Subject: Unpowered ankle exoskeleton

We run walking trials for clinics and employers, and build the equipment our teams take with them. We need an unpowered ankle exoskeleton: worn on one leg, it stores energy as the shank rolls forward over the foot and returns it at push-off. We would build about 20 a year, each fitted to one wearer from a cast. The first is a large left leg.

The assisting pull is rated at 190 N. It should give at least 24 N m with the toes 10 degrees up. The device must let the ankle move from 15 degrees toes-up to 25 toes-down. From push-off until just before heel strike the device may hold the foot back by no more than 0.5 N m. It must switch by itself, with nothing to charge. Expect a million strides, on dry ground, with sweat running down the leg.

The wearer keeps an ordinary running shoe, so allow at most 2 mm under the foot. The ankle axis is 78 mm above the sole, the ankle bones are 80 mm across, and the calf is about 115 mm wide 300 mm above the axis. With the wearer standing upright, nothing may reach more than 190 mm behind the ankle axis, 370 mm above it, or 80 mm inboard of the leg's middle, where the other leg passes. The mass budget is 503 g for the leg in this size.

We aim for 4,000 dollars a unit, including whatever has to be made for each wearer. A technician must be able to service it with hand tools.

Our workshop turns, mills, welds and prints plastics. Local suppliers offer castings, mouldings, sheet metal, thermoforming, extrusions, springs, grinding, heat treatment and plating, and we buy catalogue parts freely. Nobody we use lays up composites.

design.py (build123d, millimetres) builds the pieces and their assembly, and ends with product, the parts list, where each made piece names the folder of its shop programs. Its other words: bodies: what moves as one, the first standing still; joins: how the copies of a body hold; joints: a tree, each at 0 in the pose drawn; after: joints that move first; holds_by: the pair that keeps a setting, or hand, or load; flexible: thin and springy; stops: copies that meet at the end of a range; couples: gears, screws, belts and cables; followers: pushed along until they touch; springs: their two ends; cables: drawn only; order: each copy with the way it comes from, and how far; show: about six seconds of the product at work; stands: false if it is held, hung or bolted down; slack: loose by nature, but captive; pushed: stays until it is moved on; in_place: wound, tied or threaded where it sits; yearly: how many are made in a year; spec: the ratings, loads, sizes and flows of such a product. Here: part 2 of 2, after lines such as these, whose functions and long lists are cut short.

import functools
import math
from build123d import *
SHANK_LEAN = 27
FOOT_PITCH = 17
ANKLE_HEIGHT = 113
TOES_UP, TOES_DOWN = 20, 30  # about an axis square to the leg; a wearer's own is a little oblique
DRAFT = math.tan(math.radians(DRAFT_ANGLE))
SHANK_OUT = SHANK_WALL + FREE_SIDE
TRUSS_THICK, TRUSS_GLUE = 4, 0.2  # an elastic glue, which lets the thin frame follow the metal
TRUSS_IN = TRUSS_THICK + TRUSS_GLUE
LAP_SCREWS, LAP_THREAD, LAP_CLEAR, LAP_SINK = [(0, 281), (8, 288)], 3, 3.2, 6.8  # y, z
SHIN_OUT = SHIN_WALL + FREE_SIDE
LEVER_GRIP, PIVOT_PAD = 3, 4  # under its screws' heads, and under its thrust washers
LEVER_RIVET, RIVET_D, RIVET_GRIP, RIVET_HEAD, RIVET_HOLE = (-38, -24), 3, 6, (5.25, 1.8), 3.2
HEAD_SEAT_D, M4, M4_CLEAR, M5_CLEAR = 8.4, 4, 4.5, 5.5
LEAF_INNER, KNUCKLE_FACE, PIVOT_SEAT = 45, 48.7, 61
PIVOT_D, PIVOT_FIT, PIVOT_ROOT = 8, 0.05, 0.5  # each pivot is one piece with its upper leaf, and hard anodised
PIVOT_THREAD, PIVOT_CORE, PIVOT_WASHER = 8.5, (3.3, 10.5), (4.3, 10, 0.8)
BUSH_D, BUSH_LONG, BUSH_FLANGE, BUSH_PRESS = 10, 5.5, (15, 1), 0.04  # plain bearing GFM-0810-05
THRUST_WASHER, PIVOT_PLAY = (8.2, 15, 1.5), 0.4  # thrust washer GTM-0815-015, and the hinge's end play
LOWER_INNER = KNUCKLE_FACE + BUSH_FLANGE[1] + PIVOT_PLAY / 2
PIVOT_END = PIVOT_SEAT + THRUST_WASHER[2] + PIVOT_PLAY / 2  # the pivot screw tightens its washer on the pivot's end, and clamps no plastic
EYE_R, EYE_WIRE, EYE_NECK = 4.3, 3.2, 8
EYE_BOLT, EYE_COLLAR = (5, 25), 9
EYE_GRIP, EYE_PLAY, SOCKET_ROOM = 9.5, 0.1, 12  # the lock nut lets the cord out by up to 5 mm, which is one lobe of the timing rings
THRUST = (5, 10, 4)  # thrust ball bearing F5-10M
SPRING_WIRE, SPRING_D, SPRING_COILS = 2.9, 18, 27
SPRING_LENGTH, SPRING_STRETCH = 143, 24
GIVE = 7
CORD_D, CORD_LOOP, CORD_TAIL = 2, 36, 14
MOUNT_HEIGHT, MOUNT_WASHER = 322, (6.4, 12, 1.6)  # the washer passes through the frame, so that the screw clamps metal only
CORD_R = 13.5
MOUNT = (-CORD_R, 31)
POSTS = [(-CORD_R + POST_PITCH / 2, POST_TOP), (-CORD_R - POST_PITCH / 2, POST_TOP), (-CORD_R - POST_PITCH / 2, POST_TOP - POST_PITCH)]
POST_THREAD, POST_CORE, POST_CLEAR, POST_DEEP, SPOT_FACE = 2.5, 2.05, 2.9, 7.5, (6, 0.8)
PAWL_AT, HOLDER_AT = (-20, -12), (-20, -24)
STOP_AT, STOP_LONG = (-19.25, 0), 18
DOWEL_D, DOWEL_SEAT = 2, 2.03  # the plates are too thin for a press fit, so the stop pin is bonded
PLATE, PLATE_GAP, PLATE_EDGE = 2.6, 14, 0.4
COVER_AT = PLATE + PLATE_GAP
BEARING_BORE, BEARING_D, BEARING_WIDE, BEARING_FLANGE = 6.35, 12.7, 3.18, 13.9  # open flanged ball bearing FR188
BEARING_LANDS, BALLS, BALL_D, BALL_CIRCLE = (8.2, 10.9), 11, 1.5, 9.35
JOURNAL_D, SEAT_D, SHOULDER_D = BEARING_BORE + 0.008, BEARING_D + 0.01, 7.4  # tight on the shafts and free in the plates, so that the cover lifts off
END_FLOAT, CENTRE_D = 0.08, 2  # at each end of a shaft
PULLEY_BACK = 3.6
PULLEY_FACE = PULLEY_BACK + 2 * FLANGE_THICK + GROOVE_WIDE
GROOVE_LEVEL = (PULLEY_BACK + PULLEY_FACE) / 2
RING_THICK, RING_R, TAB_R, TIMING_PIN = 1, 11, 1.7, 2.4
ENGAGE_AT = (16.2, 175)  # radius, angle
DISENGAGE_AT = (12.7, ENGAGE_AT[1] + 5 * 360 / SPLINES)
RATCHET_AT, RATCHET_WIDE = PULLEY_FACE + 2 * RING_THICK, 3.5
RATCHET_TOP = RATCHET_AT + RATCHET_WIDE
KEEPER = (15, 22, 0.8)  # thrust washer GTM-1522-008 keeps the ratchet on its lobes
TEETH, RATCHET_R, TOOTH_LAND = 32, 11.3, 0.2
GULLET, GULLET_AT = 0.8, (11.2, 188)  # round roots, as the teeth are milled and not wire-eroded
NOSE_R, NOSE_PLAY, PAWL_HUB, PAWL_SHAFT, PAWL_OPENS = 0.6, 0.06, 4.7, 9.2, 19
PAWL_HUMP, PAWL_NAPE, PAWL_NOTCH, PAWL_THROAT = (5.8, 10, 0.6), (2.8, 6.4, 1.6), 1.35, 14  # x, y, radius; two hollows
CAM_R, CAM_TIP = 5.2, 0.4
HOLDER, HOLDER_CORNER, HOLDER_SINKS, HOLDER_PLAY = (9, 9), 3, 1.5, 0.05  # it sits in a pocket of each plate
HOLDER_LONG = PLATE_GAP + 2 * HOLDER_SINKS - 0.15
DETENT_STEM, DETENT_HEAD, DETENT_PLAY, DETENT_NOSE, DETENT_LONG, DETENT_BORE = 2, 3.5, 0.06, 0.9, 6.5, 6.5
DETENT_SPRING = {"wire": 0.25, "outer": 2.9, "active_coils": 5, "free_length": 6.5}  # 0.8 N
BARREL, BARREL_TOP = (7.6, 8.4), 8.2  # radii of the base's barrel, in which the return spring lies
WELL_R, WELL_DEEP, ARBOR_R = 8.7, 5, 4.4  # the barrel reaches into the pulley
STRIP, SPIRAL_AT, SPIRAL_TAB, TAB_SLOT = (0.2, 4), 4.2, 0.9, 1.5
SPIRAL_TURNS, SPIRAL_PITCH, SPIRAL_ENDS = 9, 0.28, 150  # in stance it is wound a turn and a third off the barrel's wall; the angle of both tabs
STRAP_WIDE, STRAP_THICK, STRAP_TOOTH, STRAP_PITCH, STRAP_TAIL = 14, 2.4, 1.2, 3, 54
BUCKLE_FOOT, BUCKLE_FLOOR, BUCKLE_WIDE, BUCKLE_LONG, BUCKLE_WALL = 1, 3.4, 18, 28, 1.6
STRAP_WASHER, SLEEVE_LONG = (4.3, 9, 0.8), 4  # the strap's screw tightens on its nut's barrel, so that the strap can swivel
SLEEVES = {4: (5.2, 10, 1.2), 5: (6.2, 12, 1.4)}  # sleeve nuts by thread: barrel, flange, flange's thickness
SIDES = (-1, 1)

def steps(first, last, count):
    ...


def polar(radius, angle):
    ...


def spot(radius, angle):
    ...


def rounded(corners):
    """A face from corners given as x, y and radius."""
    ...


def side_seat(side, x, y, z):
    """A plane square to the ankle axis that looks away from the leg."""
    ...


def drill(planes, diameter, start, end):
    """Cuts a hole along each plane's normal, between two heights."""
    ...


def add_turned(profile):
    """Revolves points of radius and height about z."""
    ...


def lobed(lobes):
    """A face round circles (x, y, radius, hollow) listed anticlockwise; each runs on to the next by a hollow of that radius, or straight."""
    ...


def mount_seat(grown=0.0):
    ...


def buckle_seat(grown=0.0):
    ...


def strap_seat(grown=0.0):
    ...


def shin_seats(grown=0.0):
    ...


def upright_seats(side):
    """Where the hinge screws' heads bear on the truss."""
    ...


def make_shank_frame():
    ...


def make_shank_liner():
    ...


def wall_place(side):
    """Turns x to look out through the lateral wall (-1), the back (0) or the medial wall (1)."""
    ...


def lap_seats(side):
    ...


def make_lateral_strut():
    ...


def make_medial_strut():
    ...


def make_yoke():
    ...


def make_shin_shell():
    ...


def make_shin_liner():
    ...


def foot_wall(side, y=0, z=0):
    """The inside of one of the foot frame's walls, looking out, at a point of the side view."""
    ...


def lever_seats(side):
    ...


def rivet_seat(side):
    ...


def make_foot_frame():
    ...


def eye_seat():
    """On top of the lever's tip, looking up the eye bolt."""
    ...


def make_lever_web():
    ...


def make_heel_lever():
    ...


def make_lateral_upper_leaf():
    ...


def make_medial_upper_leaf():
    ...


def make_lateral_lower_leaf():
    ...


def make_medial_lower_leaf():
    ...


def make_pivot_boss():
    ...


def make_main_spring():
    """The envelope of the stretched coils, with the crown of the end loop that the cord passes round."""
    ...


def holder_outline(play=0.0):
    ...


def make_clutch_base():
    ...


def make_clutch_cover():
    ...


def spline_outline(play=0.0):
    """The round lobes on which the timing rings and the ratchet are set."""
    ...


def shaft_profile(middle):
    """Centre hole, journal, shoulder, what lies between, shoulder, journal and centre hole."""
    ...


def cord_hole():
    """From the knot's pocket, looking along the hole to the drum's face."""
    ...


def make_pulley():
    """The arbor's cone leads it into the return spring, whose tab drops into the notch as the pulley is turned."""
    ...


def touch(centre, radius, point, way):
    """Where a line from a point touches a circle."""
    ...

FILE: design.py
def ratchet_outline():
    radius, pitch = GULLET_AT[0], 360 / TEETH
    half = math.degrees(math.acos((radius**2 + RATCHET_R**2 - GULLET**2) / (2 * radius * RATCHET_R)))
    tip, crest = polar(RATCHET_R, -half), polar(RATCHET_R, pitch - half - math.degrees(TOOTH_LAND / RATCHET_R))
    root = touch(Vector(radius, 0), GULLET, crest, 1)
    tooth = [Edge.make_three_point_arc(tip, (radius - GULLET, 0), root), Edge.make_line(root, crest), Edge.make_line(crest, polar(RATCHET_R, pitch - half))]
    return Face(Wire([edge.rotate(Axis.Z, GULLET_AT[1] + k * pitch) for k in range(TEETH) for edge in tooth]))


def make_ratchet():
    with BuildPart() as ratchet:
        extrude(ratchet_outline(), amount=RATCHET_WIDE, dir=(0, 0, 1))
        extrude(spline_outline(), amount=RATCHET_WIDE, dir=(0, 0, 1), mode=Mode.SUBTRACT)
    return ratchet.part


def ring_outline(at):
    return lobed([(0, 0, RING_R, 0), (*spot(*at), TAB_R, 0)])


def timing_ring(at, high):
    with BuildPart() as ring:
        extrude(ring_outline(at), amount=RING_THICK, dir=(0, 0, 1))
        add(Solid.make_cylinder(TIMING_PIN / 2, high, Plane(polar(*at))))
        extrude(spline_outline(), amount=RING_THICK, dir=(0, 0, 1), mode=Mode.SUBTRACT)
    return ring.part


def make_engage_ring():
    return timing_ring(ENGAGE_AT, 2 * RING_THICK + RATCHET_WIDE)


def make_disengage_ring():
    return timing_ring(DISENGAGE_AT, RING_THICK + RATCHET_WIDE)


def pawl_outline():
    """Nose, back, hub and the pointed cam that the detent presses; drawn locked in a gullet."""
    reach = polar(*GULLET_AT) - Vector(*PAWL_AT)
    nose = reach + reach.normalized() * (GULLET - NOSE_R - NOSE_PLAY)
    return lobed([(nose.X, nose.Y, NOSE_R, 0), (*PAWL_HUMP, PAWL_NOTCH), (*PAWL_NAPE, 0), (0, 0, PAWL_HUB, 0),
                  (*spot(CAM_R, 270 - PAWL_OPENS / 2), CAM_TIP, 0), (0, 0, PAWL_HUB, PAWL_THROAT)])


PAWL_LOW = RATCHET_AT + 0.5


def make_pawl():
    with BuildPart() as pawl:
        add_turned(shaft_profile([(SHOULDER_D / 2, PULLEY_BACK), (PAWL_SHAFT / 2, PULLEY_BACK), (PAWL_SHAFT / 2, PAWL_LOW), (SHOULDER_D / 2, PAWL_LOW)]))
        extrude(Pos(Z=PAWL_LOW) * pawl_outline(), amount=RATCHET_TOP - PAWL_LOW, dir=(0, 0, 1))
    return pawl.part


DETENT_LEVEL = (PAWL_LOW + RATCHET_TOP) / 2
HOLDER_GUIDE = DETENT_LEVEL - PLATE + HOLDER_SINKS
DETENT_FLANK = math.acos((PAWL_HUB - CAM_TIP) / CAM_R) - math.radians(PAWL_OPENS / 2)
DETENT_BALL = PAWL_AT[1] - (PAWL_HUB + DETENT_NOSE) / math.cos(DETENT_FLANK)  # the centre of the pin's nose
DETENT_CONE, DETENT_RIM = 1, 2.5
DETENT_UNDER = DETENT_BALL - DETENT_CONE - DETENT_RIM
DETENT_FITTED = DETENT_UNDER - HOLDER_AT[1] - HOLDER[1] / 2 + DETENT_BORE


def make_detent_holder():
    with BuildPart() as holder:
        extrude(holder_outline(HOLDER_PLAY), amount=HOLDER_LONG, dir=(0, 0, 1))
        mouth = Plane((0, HOLDER[1] / 2, HOLDER_GUIDE), z_dir=(0, 1, 0))
        drill(mouth, DETENT_STEM, -HOLDER[1], 0)
        drill(mouth, DETENT_HEAD, -DETENT_BORE, 0)
    return holder.part


def make_detent_pin():
    stem, head, ball = (DETENT_STEM - DETENT_PLAY) / 2, (DETENT_HEAD - DETENT_PLAY) / 2, DETENT_CONE + DETENT_RIM
    with BuildPart() as pin:
        with BuildSketch(Plane.XZ):
            with BuildLine():
                Polyline((0, ball + DETENT_NOSE), (0, -DETENT_LONG), (stem, -DETENT_LONG), (stem, 0), (head, 0), (head, DETENT_RIM), (DETENT_NOSE, ball))
                RadiusArc((DETENT_NOSE, ball), (0, ball + DETENT_NOSE), -DETENT_NOSE)
            make_face()
        revolve(axis=Axis.Z)
    return pin.part


def tube(bore, outside, high, start=0.0):
    with BuildPart() as ring:
        add_turned([(bore / 2, start), (outside / 2, start), (outside / 2, start + high), (bore / 2, start + high)])
    return ring.part


def make_detent_spring():
    return tube(DETENT_SPRING["outer"] - 2 * DETENT_SPRING["wire"], DETENT_SPRING["outer"], DETENT_FITTED)


# Bought parts
def make_return_spring():
    """Half turns about two centres, from the tab in the arbor's notch; the last one runs out to the tab in the barrel's slit."""
    radii = [ARBOR_R + 0.05 + k * SPIRAL_PITCH / 2 for k in range(2 * SPIRAL_TURNS)] + [BARREL[0] - STRIP[0]]
    with BuildPart() as spiral:
        with BuildSketch():
            with BuildLine():
                for edge in (0, STRIP[0]):
                    ends = [((-1) ** k * (radius + edge), 0) for k, radius in enumerate(radii)]
                    for a, b in zip(ends, ends[1:]):
                        TangentArc(a, b, tangent=(0, -a[0]))
                for radius in (radii[0], radii[-1]):
                    Line((radius, 0), (radius + STRIP[0], 0))
            make_face()
            with Locations((radii[0] + STRIP[0] - SPIRAL_TAB, 0), (radii[-1], 0)):
                Rectangle(SPIRAL_TAB, STRIP[0], align=(Align.MIN, Align.CENTER))
        extrude(amount=STRIP[1])
    return spiral.part


def make_bearing_outer():
    with BuildPart() as ring:
        land, outside, flange = BEARING_LANDS[1] / 2, BEARING_D / 2, BEARING_FLANGE / 2
        add_turned([(land, 0), (outside, 0), (outside, PLATE), (flange, PLATE), (flange, BEARING_WIDE), (land, BEARING_WIDE)])
    return ring.part


def make_bearing_inner():
    with BuildPart() as ring:
        bore, land = BEARING_BORE / 2, BEARING_LANDS[0] / 2
        add_turned([(bore + 0.2, 0), (land, 0), (land, BEARING_WIDE), (bore + 0.2, BEARING_WIDE), (bore, BEARING_WIDE - 0.2), (bore, 0.2)])
        with Locations((0, 0, BEARING_WIDE / 2 - 0.5)), PolarLocations(BALL_CIRCLE / 2, BALLS):
            Sphere(BALL_D / 2)
    return ring.part


def screw(size, length, head, high, key, crown=0.0):
    """A socket screw: a cap head, or a button head with a crown of that diameter."""
    with BuildPart() as part:
        with BuildSketch(Plane.XZ):
            with BuildLine():
                rim = (head / 2, 0.15 * high if crown else 0.9 * high)
                top = (crown / 2 or head / 2 - 0.1 * high, high)
                Polyline(top, (0, high), (0, -length), (0.38 * size, -length), (size / 2, 0.12 * size - length), (size / 2, 0), (head / 2, 0), rim)
                RadiusArc(rim, top, -0.55 * head)
            make_face()
        revolve(axis=Axis.Z)
        with BuildSketch(Plane.XY.offset(high)):
            if key:
                RegularPolygon(key / 2, 6, major_radius=False)
            else:
                Rectangle(size, size / 5)
                Rectangle(size / 5, size)
        extrude(amount=-0.55 * high, mode=Mode.SUBTRACT)
    return part.part


def make_button_screw(length):
    return screw(4, length, 7.6, 2.2, 2.5, 3.1)


def make_countersunk_screw(size, length):
    """Its origin is the top of its head."""
    r, rim, sunk = size / 2, 1.12 * size, 0.62 * size
    with BuildPart() as part:
        add_turned([(0, -length), (r, -length), (r, -sunk), (rim, 0), (0, 0)])
        with BuildSketch():
            RegularPolygon(size / 3, 6, major_radius=False)
        extrude(amount=-0.4 * size, mode=Mode.SUBTRACT)
    return part.part


def make_dowel(length):
    with BuildPart() as pin:
        Cylinder(DOWEL_D / 2, length, align=(Align.CENTER, Align.CENTER, Align.MIN))
        chamfer(pin.edges().filter_by(GeomType.CIRCLE), DOWEL_D / 10)
    return pin.part


def make_sleeve_nut(size):
    barrel, flange, thick = SLEEVES[size]
    with BuildPart() as nut:
        add_turned([(size / 2, -thick), (flange / 2 - 0.4, -thick), (flange / 2, -0.4), (flange / 2, 0),
                    (barrel / 2, 0), (barrel / 2, SLEEVE_LONG), (size / 2, SLEEVE_LONG)])
    return nut.part


def make_bush():
    with BuildPart() as bush:
        long, barrel = BUSH_LONG - BUSH_FLANGE[1], (BUSH_D + BUSH_PRESS) / 2
        add_turned([(PIVOT_D / 2, -long), (barrel, -long), (barrel, 0), (BUSH_FLANGE[0] / 2, 0), (BUSH_FLANGE[0] / 2, BUSH_FLANGE[1]),
                    (PIVOT_D / 2 + PIVOT_ROOT, BUSH_FLANGE[1]), (PIVOT_D / 2, BUSH_FLANGE[1] - PIVOT_ROOT)])
    return bush.part


def make_rivet():
    with BuildPart() as rivet:
        r, rim, high = RIVET_D / 2, RIVET_HEAD[0] / 2, RIVET_HEAD[1]
        dome = (rim**2 + high**2) / (2 * high)
        with BuildSketch(Plane.XZ):
            with BuildLine():
                RadiusArc((0, high), (rim, 0), dome)
                Polyline((rim, 0), (r, 0), (r, -RIVET_GRIP), (rim, -RIVET_GRIP))
                RadiusArc((rim, -RIVET_GRIP), (0, -RIVET_GRIP - high), dome)
                Line((0, -RIVET_GRIP - high), (0, high))
            make_face()
        revolve(axis=Axis.Z)
    return rivet.part


def make_eye_bolt():
    with BuildPart() as bolt:
        r = EYE_BOLT[0] / 2
        add_turned([(0, -EYE_BOLT[1]), (r - 0.5, -EYE_BOLT[1]), (r, 0.5 - EYE_BOLT[1]), (r, 0), (EYE_COLLAR / 2, 0),
                    (EYE_COLLAR / 2, 2), (r, EYE_NECK - EYE_R), (0, EYE_NECK - EYE_R)])
        with Locations(Pos(Z=EYE_NECK) * Rot(Y=90)):
            Torus(EYE_R, EYE_WIRE / 2)
    return bolt.part


def make_nut(hexagon, high):
    with BuildPart() as nut:
        with BuildSketch():
            RegularPolygon(4, 6, major_radius=False)
        extrude(amount=hexagon)
        Cylinder(3.7, high, align=(Align.CENTER, Align.CENTER, Align.MIN))
        drill(Plane.XY, EYE_BOLT[0], 0, high)
    return nut.part


def make_cord_loop():
    """The cord's end, doubled round the spring's hook (at the origin) and knotted, with its tail standing out."""
    bend, strand = (SPRING_WIRE + CORD_D) / 2 + 0.05, CORD_D / 2
    with BuildPart() as loop:
        with BuildLine(Plane.YZ) as path:
            down = Line((strand + 0.1, CORD_LOOP - 2), (bend, 0))
            turn = TangentArc(down @ 1, (-bend, 0), tangent=down % 1)
            Line(turn @ 1, (-strand - 0.1, CORD_LOOP - 2))
        with BuildSketch(Plane((0, strand + 0.1, CORD_LOOP - 2), z_dir=(0, bend - strand - 0.1, 2 - CORD_LOOP))):
            Circle(strand)
        sweep(path=path.wire())
        with BuildSketch(Plane.XZ):
            with Locations(*((1.9, CORD_LOOP - k * 0.9 * CORD_D) for k in range(3))):
                Circle(1.1 * strand)
            with Locations((0, CORD_LOOP)):
                Rectangle(1.9, 1.8 * CORD_D, align=(Align.MIN, Align.MAX))
        revolve(axis=Axis.Z)
        add(Solid.make_cylinder(strand, CORD_TAIL, Plane((0, 0, CORD_LOOP - 1.4 * CORD_D), z_dir=(-2, 3, 3))))
    return loop.part


def strap_stations():
    """Planes along the strap, one for each tooth, from its eye to its tail."""
    eye, buckle = strap_seat(SHIN_OUT), buckle_seat(SHANK_OUT + BUCKLE_FOOT + BUCKLE_FLOOR + 0.05)
    start, entry = eye.origin + eye.y_dir * STRAP_WIDE / 2, buckle.origin - buckle.y_dir * 6 * STRAP_PITCH
    curve = Edge.make_spline([start, entry], tangents=[eye.y_dir, buckle.y_dir])
    planes = []
    for share in steps(0, 1, round(curve.length / STRAP_PITCH))[:-1]:
        across = (curve % share).cross(eye.z_dir * (1 - share) + buckle.z_dir * share)
        planes.append(Plane(curve @ share, x_dir=across, z_dir=across.cross(curve % share)))
    return planes + [Plane(buckle.location * Pos(Y=k * STRAP_PITCH)) for k in range(-6, STRAP_TAIL // STRAP_PITCH + 1)]

def make_strap():
    planes, sections = strap_stations(), []
    widths = [STRAP_WIDE] * (len(planes) - 3) + [STRAP_WIDE - 1, STRAP_WIDE - 4, STRAP_WIDE - 9]
    for k, (plane, wide) in enumerate(zip(planes, widths)):
        for ahead, high in [(0, STRAP_THICK), (0.3, STRAP_THICK + STRAP_TOOTH)][: 2 if 4 < k < len(planes) - 1 else 1]:
            sections.append(Wire.make_polygon([plane.from_local_coords((x * wide / 2, ahead, z)) for x, z in ((-1, 0), (1, 0), (1, high), (-1, high))]))
    with BuildPart() as strap:
        add(Solid.make_loft(sections, ruled=True))
        with BuildSketch(strap_seat(SHIN_OUT)):
            Circle(STRAP_WIDE / 2)
            Rectangle(STRAP_WIDE, STRAP_WIDE / 2, align=(Align.CENTER, Align.MIN))
            Circle(SLEEVES[4][0] / 2 + 0.1, mode=Mode.SUBTRACT)
        extrude(amount=STRAP_THICK)
    return strap.part


BUCKLE_PINS = [(-8, 11), (7, 9.5)]  # y, z of the lever's and the catch's pins
BUCKLE_BAR = side_seat(1, -BUCKLE_WIDE / 2, -14, 8.6)  # the bright bar under which the strap comes in


def make_buckle_base():
    half = BUCKLE_LONG / 2
    with BuildPart() as base:
        with BuildSketch(Plane.YZ):
            add(rounded([(-half, -BUCKLE_FOOT, 0), (half, -BUCKLE_FOOT, 0), (half - 2, 12, 3), (2 - half, 14.5, 4), (-half - 3, 9, 3)]))
        extrude(amount=BUCKLE_WIDE / 2, both=True)
        with Locations((0, 0, BUCKLE_FLOOR)):
            Box(BUCKLE_WIDE - 2 * BUCKLE_WALL, 2 * BUCKLE_LONG, 20, align=(Align.CENTER, Align.CENTER, Align.MIN), mode=Mode.SUBTRACT)
        drill(Plane.XY, M4, -BUCKLE_FOOT, BUCKLE_FLOOR)
        drill(BUCKLE_BAR, DOWEL_D, 0, BUCKLE_WIDE)
        for y, z in BUCKLE_PINS:
            add(Solid.make_cylinder(1.2, BUCKLE_WIDE + 5, side_seat(1, -BUCKLE_WIDE / 2 - 2.5, y, z)))
    return base.part


def make_buckle_lever():
    half = BUCKLE_WIDE / 2 + 2.2
    with BuildPart() as lever:
        with BuildSketch(Plane.YZ):
            with BuildLine():
                nose = ThreePointArc((-8, 7.3), (-13.2, 12), (-8, 17))
                back = Spline(nose @ 1, (8, 15.8), (22, 12.6), (33, 12), tangents=((1, 0), (1, 0.1)))
                Polyline(back @ 1, (33, 10), (20, 9.6), (14, 12.6), (1, 13.4), (-4, 8), nose @ 0)
            make_face()
        extrude(amount=half, both=True)
        extrude(rounded([(-half, -16, 0), (half, -16, 0), (half, 20, 14), (0, 36, 5), (-half, 20, 14)]), amount=20, dir=(0, 0, 1), mode=Mode.INTERSECT)
        with Locations([(side * (BUCKLE_WIDE - BUCKLE_WALL) / 2, -1, 7) for side in SIDES]):
            Box(BUCKLE_WALL + 0.4, BUCKLE_LONG + 1, 15.4, mode=Mode.SUBTRACT)
        with Locations((half, 5, 14)):
            Box(14, 12, 10, mode=Mode.SUBTRACT)
        drill(side_seat(1, 0, *BUCKLE_PINS[0]), 2.5, -half, half)
    return lever.part


def make_buckle_catch():
    inside, outside = BUCKLE_WIDE / 2 - BUCKLE_WALL - 0.2, BUCKLE_WIDE / 2 + 0.2
    tooth = BUCKLE_FLOOR + STRAP_THICK + 0.35
    with BuildPart() as catch:
        with BuildSketch(Plane.YZ):
            Polygon((8.95, tooth), (8.95, 7.4), (10, 9), (9, 12), (4.5, 12), (4.5, 8.2), (7.6, tooth + 1.1), align=None)
        extrude(amount=inside, both=True)
        with BuildSketch(Plane.YZ.offset(inside - 2.5)):
            add(rounded([(4, 11, 0), (9, 11, 0), (9, 13.3, 0), (10, 17.5, 1), (3, 17.5, 1), (4, 13.8, 0)]))
        extrude(amount=2.5)
        with BuildSketch(Plane.YZ.offset(inside - 1)):
            add(rounded([(3.3, 14.5, 0), (9.3, 14.5, 0), (10, 17.5, 1), (3, 17.5, 1)]))
        extrude(amount=outside - inside + 4)
        with BuildSketch(Plane.YZ.offset(outside + 2.4)):
            add(rounded([(-12, 7, 3), (10, 8, 3), (10, 17.5, 2), (2, 17.5, 2), (-1, 14.5, 2), (-12, 14, 3)]))
        extrude(amount=2.6)
        drill(side_seat(1, 0, *BUCKLE_PINS[1]), 2.5, -20, BUCKLE_WIDE / 2 + 2.55)
    return catch.part


SHANK = Pos(Z=ANKLE_HEIGHT) * Rot(X=-SHANK_LEAN)
FOOT = Pos(Z=ANKLE_HEIGHT) * Rot(X=-FOOT_PITCH)
CLUTCH = SHANK * mount_seat(MOUNT_WASHER[2] - TRUSS_GLUE).location * Pos(-MOUNT[0], -MOUNT[1])
BUCKLE = SHANK * buckle_seat(SHANK_OUT + BUCKLE_FOOT).location
STRAP_NUT = SHANK * strap_seat(-0.45).location
EYE = FOOT * eye_seat().location
UNDER_EYE = FOOT * eye_seat().offset(-EYE_GRIP - THRUST[2]).location
DETENT = CLUTCH * Pos(HOLDER_AT[0], DETENT_UNDER, DETENT_LEVEL) * Rot(X=-90)
BEARINGS = [CLUTCH * Pos(*at) * end for at in ((0, 0), PAWL_AT) for end in (Pos(Z=END_FLOAT), Pos(Z=COVER_AT + PLATE - END_FLOAT) * Rot(X=180))]


def point(place, *at):
    return (place * Pos(*at)).position


def way(place, *along):
    return point(place, *along) - place.position


def at_side(frame, side, x, y=0, z=0):
    return frame * side_seat(side, x, y, z).location


CORD_LEAVES = point(CLUTCH, -CORD_R, 0, GROOVE_LEVEL)
CORD_LINE = (CORD_LEAVES - point(EYE, 0, 0, EYE_NECK)).normalized()
HOOKED = point(EYE, 0, 0, EYE_NECK) + CORD_LINE * (EYE_R - EYE_WIRE / 2)
SPRING = Plane(HOOKED - CORD_LINE * (SPRING_WIRE / 2 + 0.05), x_dir=Vector(0, 1, 0).cross(CORD_LINE), z_dir=CORD_LINE).location
LOOP = SPRING * Pos(Z=SPRING_LENGTH)

if __name__ == "__main__":
    screws = {length: make_button_screw(length) for length in (6, 8)}
    bush, rivet, bearing_outer, bearing_inner = make_bush(), make_rivet(), make_bearing_outer(), make_bearing_inner()
    washer, lap_screw = tube(*PIVOT_WASHER), make_countersunk_screw(LAP_THREAD, TRUSS_THICK)
    shell_nut, cover_screw = make_sleeve_nut(4), screw(POST_THREAD, 8, 4.5, 2.5, 2)
    assembly = Compound(children=[
        FOOT * make_foot_frame(),  # Foot frame-1
        FOOT * make_heel_lever(),  # Heel lever-1
        FOOT * make_lever_web(),  # Lever web-1
        FOOT * foot_wall(-1).location * make_lateral_lower_leaf(),  # Lateral lower leaf-1
        FOOT * foot_wall(1).location * make_medial_lower_leaf(),  # Medial lower leaf-1
        *[at_side(FOOT, side, LOWER_INNER) * Rot(X=180) * bush for side in SIDES],  # Bush
        *[FOOT * plane.offset(LEVER_GRIP).location * screws[8] for side in SIDES for plane in lever_seats(side)],  # Lever screw
        *[FOOT * rivet_seat(side).location * rivet for side in SIDES],  # Lever rivet
        EYE * make_eye_bolt(),  # Eye bolt-1
        UNDER_EYE * tube(THRUST[0] + 0.1, *THRUST[1:]),  # Thrust bearing-1
        UNDER_EYE * Rot(X=180) * make_nut(4.7, 6.2),  # Lock nut-1
        SPRING * make_main_spring(),  # Main spring-1
        LOOP * make_cord_loop(),  # Cord loop-1
        at_side(SHANK, -1, LEAF_INNER) * make_lateral_upper_leaf(),  # Lateral upper leaf-1
        at_side(SHANK, 1, LEAF_INNER) * make_medial_upper_leaf(),  # Medial upper leaf-1
        at_side(SHANK, -1, PIVOT_SEAT + PIVOT_PLAY / 2) * make_pivot_boss(),  # Pivot boss-1
        at_side(SHANK, 1, PIVOT_SEAT + PIVOT_PLAY / 2) * tube(*THRUST_WASHER),  # Thrust washer-1
        *[at_side(SHANK, side, PIVOT_END) * washer for side in SIDES],  # Pivot washer
        *[at_side(SHANK, side, PIVOT_END + PIVOT_WASHER[2]) * screws[8] for side in SIDES],  # Pivot screw
        SHANK * make_shank_frame(),  # Shank frame-1
        SHANK * wall_place(-1) * make_lateral_strut(),  # Lateral strut-1
        SHANK * wall_place(1) * make_medial_strut(),  # Medial strut-1
        SHANK * make_yoke(),  # Yoke-1
        *[SHANK * plane.location * lap_screw for side in SIDES for plane in lap_seats(side)],  # Lap screw
        SHANK * make_shank_liner(),  # Shank liner-1
        *[SHANK * plane.location * screws[6] for side in SIDES for plane in upright_seats(side)],  # Upright screw
        SHANK * make_shin_shell(),  # Shin shell-1
        SHANK * make_shin_liner(),  # Shin liner-1
        *[SHANK * plane.location * shell_nut for plane in shin_seats(-TRUSS_IN)],  # Shell nut
        *[SHANK * plane.location * screws[6] for plane in shin_seats(SHANK_OUT + SHIN_OUT)],  # Shell screw
        SHANK * make_strap(),  # Strap-1
        STRAP_NUT * shell_nut,  # Strap nut-1
        STRAP_NUT * Pos(Z=SLEEVE_LONG) * tube(*STRAP_WASHER),  # Strap washer-1
        STRAP_NUT * Pos(Z=SLEEVE_LONG + STRAP_WASHER[2]) * screws[6],  # Strap screw-1
        BUCKLE * make_buckle_base(),  # Buckle base-1
        BUCKLE * make_buckle_lever(),  # Buckle lever-1
        BUCKLE * make_buckle_catch(),  # Buckle catch-1
        BUCKLE * BUCKLE_BAR.location * make_dowel(BUCKLE_WIDE),  # Buckle bar-1
        SHANK * buckle_seat(-TRUSS_IN - 0.15).location * Rot(X=180) * screws[8],  # Buckle screw-1
        SHANK * mount_seat(-TRUSS_IN).location * make_sleeve_nut(5),  # Mount nut-1
        SHANK * mount_seat(-TRUSS_GLUE).location * tube(*MOUNT_WASHER),  # Mount washer-1
        CLUTCH * Pos(*MOUNT, PLATE) * screw(5, 10, 9.5, 3.7, 0, 5.7),  # Mount screw-1
        CLUTCH * make_clutch_base(),  # Clutch base-1
        CLUTCH * Pos(Z=COVER_AT) * make_clutch_cover(),  # Clutch cover-1
        *[CLUTCH * Pos(*at, COVER_AT + PLATE - SPOT_FACE[1]) * cover_screw for at in POSTS],  # Cover screw
        *[place * bearing_outer for place in BEARINGS],  # Bearing outer ring
        *[place * bearing_inner for place in BEARINGS],  # Bearing inner ring
        CLUTCH * make_pulley(),  # Pulley-1
        CLUTCH * Pos(Z=PULLEY_FACE) * make_engage_ring(),  # Engage ring-1
        CLUTCH * Pos(Z=PULLEY_FACE + RING_THICK) * make_disengage_ring(),  # Disengage ring-1
        CLUTCH * Pos(Z=RATCHET_AT) * make_ratchet(),  # Ratchet-1
        CLUTCH * Pos(Z=COVER_AT - KEEPER[2]) * tube(*KEEPER),  # Ratchet keeper-1
        CLUTCH * Pos(*PAWL_AT) * make_pawl(),  # Pawl-1
        CLUTCH * Pos(*STOP_AT, 0.3) * make_dowel(STOP_LONG),  # Stop pin-1
        CLUTCH * Pos(Z=SPIRAL_AT) * Rot(Z=SPIRAL_ENDS) * make_return_spring(),  # Return spring-1
        CLUTCH * Pos(*HOLDER_AT, PLATE - HOLDER_SINKS) * make_detent_holder(),  # Detent holder-1
        DETENT * make_detent_pin(),  # Detent pin-1
        DETENT * Pos(Z=-DETENT_FITTED) * make_detent_spring(),  # Detent spring-1
    ])


def made(name, material, finish, **more):
    return {name: {"folder": name.lower().replace(" ", "_"), "material": material, "finish": finish, **more}}


def tapped(size, pitch, start, end, male=False):
    return {"male": male, "d": size, "pitch": pitch, "from": start, "to": end}


def copies(name, *numbers):
    return [f"{name}-{k}" for k in numbers]


def sleeve_nut(size, pitch):
    return {"bought": f"flanged sleeve nut M{size} x {SLEEVE_LONG}", "material": "stainless steel 304", "finish": "stainless steel",
            "threads": [tapped(size, pitch, [0, 0, -SLEEVES[size][2]], [0, 0, SLEEVE_LONG])]}


def put(names, place=None, along=(0, 0, 1), travel=24):
    step = {"put": names if isinstance(names, list) else [names]}
    return step if place is None else {**step, "from": way(place, *along), "travel": travel}


def put_bearing(k, end=1):
    return put([f"Bearing outer ring-{k}", f"Bearing inner ring-{k}"], CLUTCH, (0, 0, end))


def both_sides(steps_for):
    return steps_for(-1, 1, "Lateral") + steps_for(1, 2, "Medial")


CORD_YELLOW = "#d6c36a plastic"
CARBON, ANODISED, ALLOY, STEEL = "#17171a plastic", "#17171a anodised", "aluminium 7075-T6", "stainless steel"
BUCKLE_UNIT = "m2 ratchet buckle for 14 mm ladder strap"
BUCKLE_PARTS = ["Buckle base-1", "Buckle lever-1", "Buckle catch-1", "Buckle bar-1"]
BEARING_UNIT = "open flanged stainless ball bearing FR188 6.35 x 12.7 x 3.18"
OUT = way(CLUTCH, 0, 0, 1)
ANKLE_RANGE = (SHANK_LEAN - FOOT_PITCH - TOES_UP, SHANK_LEAN - FOOT_PITCH + TOES_DOWN)
CORD_PER_DEGREE, TOOTH = math.radians(CORD_R), 360 / TEETH
PULLEY_RANGE = (-332.7, TOOTH)  # the engage pin presses the open pawl on its stop pin; it has tipped the pawl in, and a tooth has caught the nose
CORD_LOAD = 190


def on_drum(angle):
    return ["pulley", point(CLUTCH, *spot(CORD_R, angle), GROOVE_LEVEL), way(CLUTCH, *spot(1, angle + 90), 0)]


def gait(pulley, seconds, steady=True, **detent):
    eye, clutch = HOOKED - FOOT.position, CORD_LEAVES - FOOT.position
    span = (clutch - eye).length - SPRING_STRETCH - GIVE + pulley * CORD_PER_DEGREE
    ankle = eye.get_angle(clutch) - math.degrees(math.acos((eye.length**2 + clutch.length**2 - span**2) / (2 * eye.length * clutch.length)))
    return {"move": {"ankle": round(ankle, 2), "pulley": pulley, **detent}, "seconds": seconds, "steady": steady}


def clicks(first, last):
    """The return spring winds in cord from one tooth to another while the pawl rides over them."""
    return [gait((tooth - share) * TOOTH, seconds, pawl=pawl) for tooth in range(first, last, -1) for share, pawl, seconds in ((1, 5, 0.1), (1.14, 0, 0.02))]


product = {
    "name": "Unpowered ankle exoskeleton",
    "yearly": 20,
    "pieces": {
        **made("Foot frame", ALLOY, ANODISED),
        **made("Heel lever", ALLOY, ANODISED),
        **made("Lever web", ALLOY, ANODISED),
        **made("Shank frame", "PC", CARBON),
        **made("Shin shell", "PC", CARBON),
        **made("Shank liner", "foam", "#f2f0ea plastic"),
        **made("Shin liner", "foam", "#f2f0ea plastic"),
        **made("Lateral strut", ALLOY, ANODISED),
        **made("Medial strut", ALLOY, ANODISED),
        **made("Yoke", ALLOY, ANODISED),
        # Hinge leaves and clutch are anodised, the pivots hard; only the ball bearings' fits are masked
        **made("Lateral upper leaf", ALLOY, ANODISED),
        **made("Medial upper leaf", ALLOY, ANODISED),
        **made("Lateral lower leaf", ALLOY, ANODISED),
        **made("Medial lower leaf", ALLOY, ANODISED),
        **made("Pivot boss", "acetal (POM)", "black plastic"),
        **made("Main spring", "spring steel", "bright steel"),  # wound from zinc-coated wire
        **made("Clutch base", ALLOY, ANODISED),
        **made("Clutch cover", ALLOY, ANODISED),
        **made("Pulley", ALLOY, ANODISED),
        **made("Engage ring", ALLOY, ANODISED),
        **made("Disengage ring", ALLOY, ANODISED),
        **made("Ratchet", "stainless steel 420", STEEL),
        **made("Pawl", "stainless steel 420", STEEL),
        **made("Detent holder", "acetal (POM)", "#c4c4c0 plastic"),
        **made("Detent pin", "stainless steel 420", STEEL),
        **made("Detent spring", "stainless steel 304", STEEL),
        # The screws have a nylon locking patch, as liquid locker crazes the plastics; the standards' names leave it out
        "Lever screw": {"bought": "ISO7380 M4x8", "finish": STEEL},
        "Pivot screw": {"bought": "ISO7380 M4x8", "finish": STEEL},
        "Upright screw": {"bought": "ISO7380 M4x6", "finish": STEEL},
        "Lap screw": {"bought": f"ISO10642 M{LAP_THREAD}x{TRUSS_THICK}", "finish": STEEL},
        "Shell screw": {"bought": "ISO7380 M4x6", "finish": STEEL},
        "Strap screw": {"bought": "ISO7380 M4x6", "finish": STEEL},
        "Buckle screw": {"bought": "ISO7380 M4x8", "finish": STEEL},
        "Mount screw": {"bought": "ISO7045 M5x10", "finish": STEEL},
        "Mount washer": {"bought": "ISO7089 M6", "finish": STEEL},
        "Strap washer": {"bought": "ISO7089 M4", "finish": STEEL},
        "Pivot washer": {"bought": "plain washer 4.3 x 10 x 0.8", "material": "stainless steel 304", "finish": STEEL},
        "Cover screw": {"bought": "ISO4762 M2.5x8", "finish": STEEL},
        "Lock nut": {"bought": "ISO7040 M5", "finish": STEEL},
        "Lever rivet": {"bought": f"RIVET {RIVET_D}x{RIVET_GRIP}", "finish": "aluminium"},
        "Cord loop": {"bought": "aramid cord, 4 strands of 0.97 mm, knotted", "material": "fabric", "finish": CORD_YELLOW},  # aramid
        "Stop pin": {"bought": f"ISO2338 {DOWEL_D}x{STOP_LONG}", "finish": STEEL},
        "Shell nut": sleeve_nut(4, 0.7),
        "Strap nut": sleeve_nut(4, 0.7),
        "Mount nut": sleeve_nut(5, 0.8),
        "Bush": {"bought": "flanged polymer plain bearing 8 x 10 x 5.5", "material": "acetal (POM)", "finish": "dark grey plastic"},
        "Thrust washer": {"bought": "polymer thrust washer 8.2 x 15 x 1.5", "material": "acetal (POM)", "finish": "dark grey plastic"},
        "Ratchet keeper": {"bought": "polymer thrust washer 15 x 22 x 0.8", "material": "acetal (POM)", "finish": "dark grey plastic"},
        "Eye bolt": {"bought": "forged shouldered eye bolt M5 x 25", "material": "alloy steel 42CrMo4", "finish": "blackened steel",
                     "threads": [tapped(5, 0.8, [0, 0, 0], [0, 0, -EYE_BOLT[1]], male=True)]},
        "Thrust bearing": {"bought": "stainless thrust ball bearing F5-10M 5 x 10 x 4", "material": "stainless steel 420", "finish": STEEL, "grams": 1.3},
        "Bearing outer ring": {"bought": BEARING_UNIT, "material": "stainless steel 420", "finish": STEEL, "grams": 0.9},
        "Bearing inner ring": {"bought": BEARING_UNIT, "material": "stainless steel 420", "finish": STEEL, "grams": 0.7},
        "Return spring": {"bought": "flat spiral spring 0.2 x 4 x 330, 30 N mm", "material": "stainless spring steel 301", "finish": STEEL, "flexible": True},
        "Strap": {"bought": "m2 ladder strap 14 x 140", "material": "TPU", "finish": "#2a2a2c plastic"},
        "Buckle base": {"bought": BUCKLE_UNIT, "material": "PA6-GF30", "finish": "black plastic",
                        "threads": [tapped(4, 0.7, [0, 0, -BUCKLE_FOOT], [0, 0, BUCKLE_FLOOR])]},
        "Buckle lever": {"bought": BUCKLE_UNIT, "material": "PA6-GF30", "finish": "#303034 plastic"},
        "Buckle catch": {"bought": BUCKLE_UNIT, "material": "PA6-GF30", "finish": "#8c8c8c plastic"},
        "Buckle bar": {"bought": BUCKLE_UNIT, "material": "stainless steel 304", "finish": STEEL},
    },
    "bodies": {
        "foot": ["Foot frame-1"],
        "shank": ["Shank frame-1", "Lateral strut-1", "Medial strut-1", "Yoke-1", *copies("Lap screw", 1, 2, 3, 4), "Shank liner-1", "Lateral upper leaf-1",
                  "Medial upper leaf-1", *copies("Pivot washer", 1, 2), *copies("Pivot screw", 1, 2), "Pivot boss-1",
                  "Thrust washer-1", *copies("Upright screw", 1, 2, 3, 4), "Shin shell-1", "Shin liner-1", *copies("Shell nut", 1, 2),
                  *copies("Shell screw", 1, 2), "Strap-1", "Strap nut-1", "Strap washer-1", "Strap screw-1", *BUCKLE_PARTS, "Buckle screw-1", "Mount nut-1",
                  "Mount washer-1", "Mount screw-1", "Clutch base-1", "Clutch cover-1", *copies("Cover screw", 1, 2, 3),
                  *copies("Bearing outer ring", 1, 2, 3, 4), "Stop pin-1", "Detent holder-1", "Return spring-1", "Detent spring-1", "Ratchet keeper-1"],
        "pulley": ["Pulley-1", "Engage ring-1", "Disengage ring-1", "Ratchet-1", *copies("Bearing inner ring", 1, 2)],
        "pawl": ["Pawl-1", *copies("Bearing inner ring", 3, 4)],
        "detent": ["Detent pin-1"],
        "cord": ["Cord loop-1", "Main spring-1"],  # only the spring's upper loop moves with the knot; its lower one stays in the eye
    },
    "joins": [
        # Lever, web and foot frame are bonded with a toughened epoxy, on faces that are abraded and primed.
        ["Heel lever-1", "Foot frame-1", "glue"], ["Lever web-1", "Heel lever-1", "glue"], ["Lever web-1", "Foot frame-1", "glue"],
        ["Lateral strut-1", "Yoke-1", "glue"], ["Medial strut-1", "Yoke-1", "glue"],
        *[[inside, "Shank frame-1", "glue"] for inside in ("Lateral strut-1", "Medial strut-1", "Yoke-1", "Shank liner-1")],
        ["Shin liner-1", "Shin shell-1", "glue"], ["Strap nut-1", "Shin shell-1", "glue"],
        ["Shell nut-1", "Medial strut-1", "glue"], ["Shell nut-2", "Yoke-1", "glue"], ["Mount nut-1", "Yoke-1", "glue"],
        ["Bush-1", "Lateral lower leaf-1", "press"], ["Bush-2", "Medial lower leaf-1", "press"],
        ["Cord loop-1", "Main spring-1", "linked"], ["Stop pin-1", "Clutch base-1", "glue"],
        # Miniature bearings take a light k5 fit only; shoulders and plates locate them both ways.
        *[[f"Bearing inner ring-{k}", "Pulley-1" if k < 3 else "Pawl-1", "press"] for k in (1, 2, 3, 4)],
    ],
    "joints": [
        {"name": "ankle", "type": "hinge", "on": "foot", "moves": "shank", "at": FOOT.position, "axis": [1, 0, 0], "range": ANKLE_RANGE, "holds_by": "load"},
        # The pulley is not geared to the ankle: its return spring takes up the cord, and the pawl decides when it may pay out.
        {"name": "pulley", "type": "hinge", "on": "shank", "moves": "pulley", "at": CLUTCH.position, "axis": OUT, "range": PULLEY_RANGE,
         "after": {"ankle": ANKLE_RANGE[1]}},
        {"name": "pawl", "type": "hinge", "on": "shank", "moves": "pawl", "at": point(CLUTCH, *PAWL_AT, 0), "axis": OUT, "range": [0, PAWL_OPENS],
         "holds_by": ["Detent pin-1", "Pawl-1"]},
        {"name": "detent", "type": "slide", "on": "shank", "moves": "detent", "at": DETENT.position, "axis": way(DETENT, 0, 0, 1), "range": [-0.4, 0.05]},
        # The knot hangs between pulley and eye, on a cord that is taut in walking
        {"name": "cord", "type": "slide", "on": "shank", "moves": "cord", "at": LOOP.position, "axis": -CORD_LINE,
         "range": [turn * CORD_PER_DEGREE for turn in PULLEY_RANGE], "slack": True},
    ],
    "couples": [{"follows": "cord", "drive": "pulley", "ratio": CORD_PER_DEGREE, "cable": True}],
    "stops": [
        {"joint": "pawl", "at": PAWL_OPENS, "between": ["Pawl-1", "Stop pin-1"]},
        {"joint": "pawl", "at": 0, "between": ["Pawl-1", "Ratchet-1"]},
        {"joint": "pulley", "at": PULLEY_RANGE[0], "between": ["Pawl-1", "Stop pin-1"]},
        {"joint": "pulley", "at": PULLEY_RANGE[1], "between": ["Ratchet-1", "Pawl-1"]},
    ],
    "followers": [{"joint": "pawl", "between": ["Pawl-1", "Engage ring-1", "Disengage ring-1", "Ratchet-1"], "pushed": True},
                  {"joint": "detent", "between": ["Detent pin-1", "Pawl-1"], "toward": 1}],
    "springs": [
        {"copy": "Main spring-1", "from": ["foot", SPRING.position], "to": ["cord", point(SPRING, 0, 0, SPRING_LENGTH)]},
        {"copy": "Detent spring-1", "from": ["shank", point(DETENT, 0, 0, -DETENT_FITTED)], "to": ["detent", DETENT.position]},
        {"copy": "Return spring-1", "from": ["shank", point(CLUTCH, *spot(BARREL[0], SPIRAL_ENDS), GROOVE_LEVEL)],
         "to": ["pulley", point(CLUTCH, *spot(ARBOR_R, SPIRAL_ENDS), GROOVE_LEVEL)]},
    ],
    # No supply, motor, sensor or board: the only cable drawn is the aramid cord, from its stopper knot in the pulley to the loop.
    # The spring's safety cord, which hangs slack through the coils, is left out.
    "cables": [{"d": CORD_D, "finish": CORD_YELLOW,
                "through": [["pulley", (CLUTCH * cord_hole().location).position, way(CLUTCH, *cord_hole().z_dir)],
                            *(on_drum(angle) for angle in range(-90, 180, 45)), ["shank", CORD_LEAVES, -CORD_LINE],
                            ["cord", point(LOOP, 0, 0, CORD_LOOP), -CORD_LINE]]}],
    "order": [
        put("Foot frame-1"),
        {"group": "lever", "steps": [put("Heel lever-1"), put("Lever web-1", FOOT, (0, 0.28, 0.96), 45)]},
        put("@lever", FOOT, (0, -1, 0), 100),
        *both_sides(lambda side, k, name: [
            put(f"Lever rivet-{k}", FOOT * foot_wall(side).location, travel=12),  # its inner head is set once it is in
            {"group": f"{name} lower", "steps": [put(f"{name} lower leaf-1"), put(f"Bush-{k}", FOOT, (-side, 0, 0), 8)]},
            put(f"@{name} lower", FOOT, (-side, 0, 0), 15),
            put(copies("Lever screw", *range(4 * k - 3, 4 * k + 1)), FOOT * foot_wall(side).location, travel=16),
            put(f"{name} upper leaf-1", SHANK, (-side, 0, 0), 20),
            put("Pivot boss-1" if side < 0 else "Thrust washer-1", SHANK, (side, 0, 0), 10),
            put(f"Pivot washer-{k}", SHANK, (side, 0, 0), 12),
            put(f"Pivot screw-{k}", SHANK, (side, 0, 0), 20)]),
        put("Eye bolt-1", EYE, (0, 0, 1), 30),
        put("Thrust bearing-1", EYE, (0, 0, -1), 16),
        put("Lock nut-1", EYE, (0, 0, -1), 12),
        {"group": "shank", "steps": [
            put("Shank frame-1"),
            {"group": "truss", "steps": [put("Yoke-1"), *both_sides(lambda side, k, name: [
                put(f"{name} strut-1", SHANK * wall_place(side), (1, 0, 0), 10),
                put(copies("Lap screw", 2 * k - 1, 2 * k), SHANK * wall_place(side), (1, 0, 0), 10)])]},
            put("@truss", SHANK, (0, 1, 0), 90),
            put("Shank liner-1", SHANK, (0, 1, 0), 90),
            put(BUCKLE_PARTS, BUCKLE, (0, 0, 1), 20),
            put("Buckle screw-1", BUCKLE, (0, 0, -1), 12),
            put("Mount nut-1", CLUTCH, (0, 0, -1), 10),
            *[put(f"Shell nut-{k}", SHANK * plane.location, (0, 0, -1), 10) for k, plane in enumerate(shin_seats(), 1)],
            {"group": "shin", "steps": [
                put("Shin shell-1"), put("Strap nut-1", STRAP_NUT, (0, 0, -1), 10), put("Shin liner-1", SHANK, (0, -1, 0), 70)]},
            put("@shin", SHANK, (2 * DRAFT, 1, 0), 60),
            *[put(f"Shell screw-{k}", SHANK * plane.location, (0, 0, 1), 10) for k, plane in enumerate(shin_seats(), 1)],
            {"put": ["Strap-1"], "in_place": "threaded"},
            put("Strap washer-1", STRAP_NUT, (0, 0, 1), 10),
            put("Strap screw-1", STRAP_NUT, (0, 0, 1), 10),
        ]},
        put("@shank", SHANK, (0, 0, 1), 40),
        *both_sides(lambda side, k, name: [put(copies("Upright screw", 2 * k - 1, 2 * k), SHANK * wall_place(side), (1, 0, 0), 12)]),
        {"group": "clutch", "steps": [
            put("Clutch base-1"),
            put("Stop pin-1", CLUTCH),
            put_bearing(1),
            put_bearing(3),
            put("Return spring-1", CLUTCH),  # it is pushed from its keeper ring into the barrel, with its outer tab in the slit
            {"group": "pulley", "steps": [  # the cord is threaded, knotted into its pocket and wound on the drum first
                put("Pulley-1"), put_bearing(2), put("Engage ring-1", CLUTCH), put("Disengage ring-1", CLUTCH), put("Ratchet-1", CLUTCH)]},
            put("@pulley", CLUTCH),  # then it is turned until the spring hooks, wound a turn and a third, and pinned by the locking wire
            put("Pawl-1", CLUTCH),  # both shafts are pressed into inner rings that are backed through the base
            {"group": "detent", "steps": [put("Detent holder-1"), put("Detent spring-1", DETENT), put("Detent pin-1", DETENT)]},
            put("@detent", CLUTCH),
            put_bearing(4),
            put("Ratchet keeper-1", CLUTCH),
            put("Clutch cover-1", CLUTCH),
            put(copies("Cover screw", 1, 2, 3), CLUTCH),  # the wire comes out, and the engage pin's stop on the pawl keeps the spring wound
        ]},
        put("Mount washer-1", CLUTCH),
        put("@clutch", CLUTCH),
        put("Mount screw-1", CLUTCH),
        put("Main spring-1", SPRING, (0, 0, 1), 10),  # its loop is hooked through the eye with a twist
        {"put": ["Cord loop-1"], "in_place": "tied"},  # tied so that the pawl tips in as the toes rise through 2 degrees toes-down
    ],
    "show": [
        gait(0, 0.7, False),  # the main spring recoils at push-off
        *clicks(0, -7),
        gait(-101, 0.3), gait(-102, 0.04, pawl=PAWL_OPENS),  # at 11 degrees toes-down the disengage pin lifts the pawl, and the detent throws it clear
        gait(-200, 0.9, False),  # toe-off
        gait(-5, 1.5, False),  # free swing
        gait(8, 0.4), gait(PULLEY_RANGE[1], 0.06, pawl=0),  # at 2 degrees toes-down the engage pin tips the pawl in, before heel strike
        *clicks(1, 0), gait(0, 0.05),  # the foot comes flat, and the ratchet locks
        {"move": {"ankle": 0}, "seconds": 1.1},  # the shank rolls forward against the spring
    ],
    "stands": False,  # it is worn
    "spec": {"grams": 503, "loads": [{"on": "Eye bolt-1", "newtons": CORD_LOAD, "way": CORD_LINE, "at": HOOKED},
                                     {"on": "Pulley-1", "newtons": CORD_LOAD, "way": -CORD_LINE, "at": CORD_LEAVES}]},
}
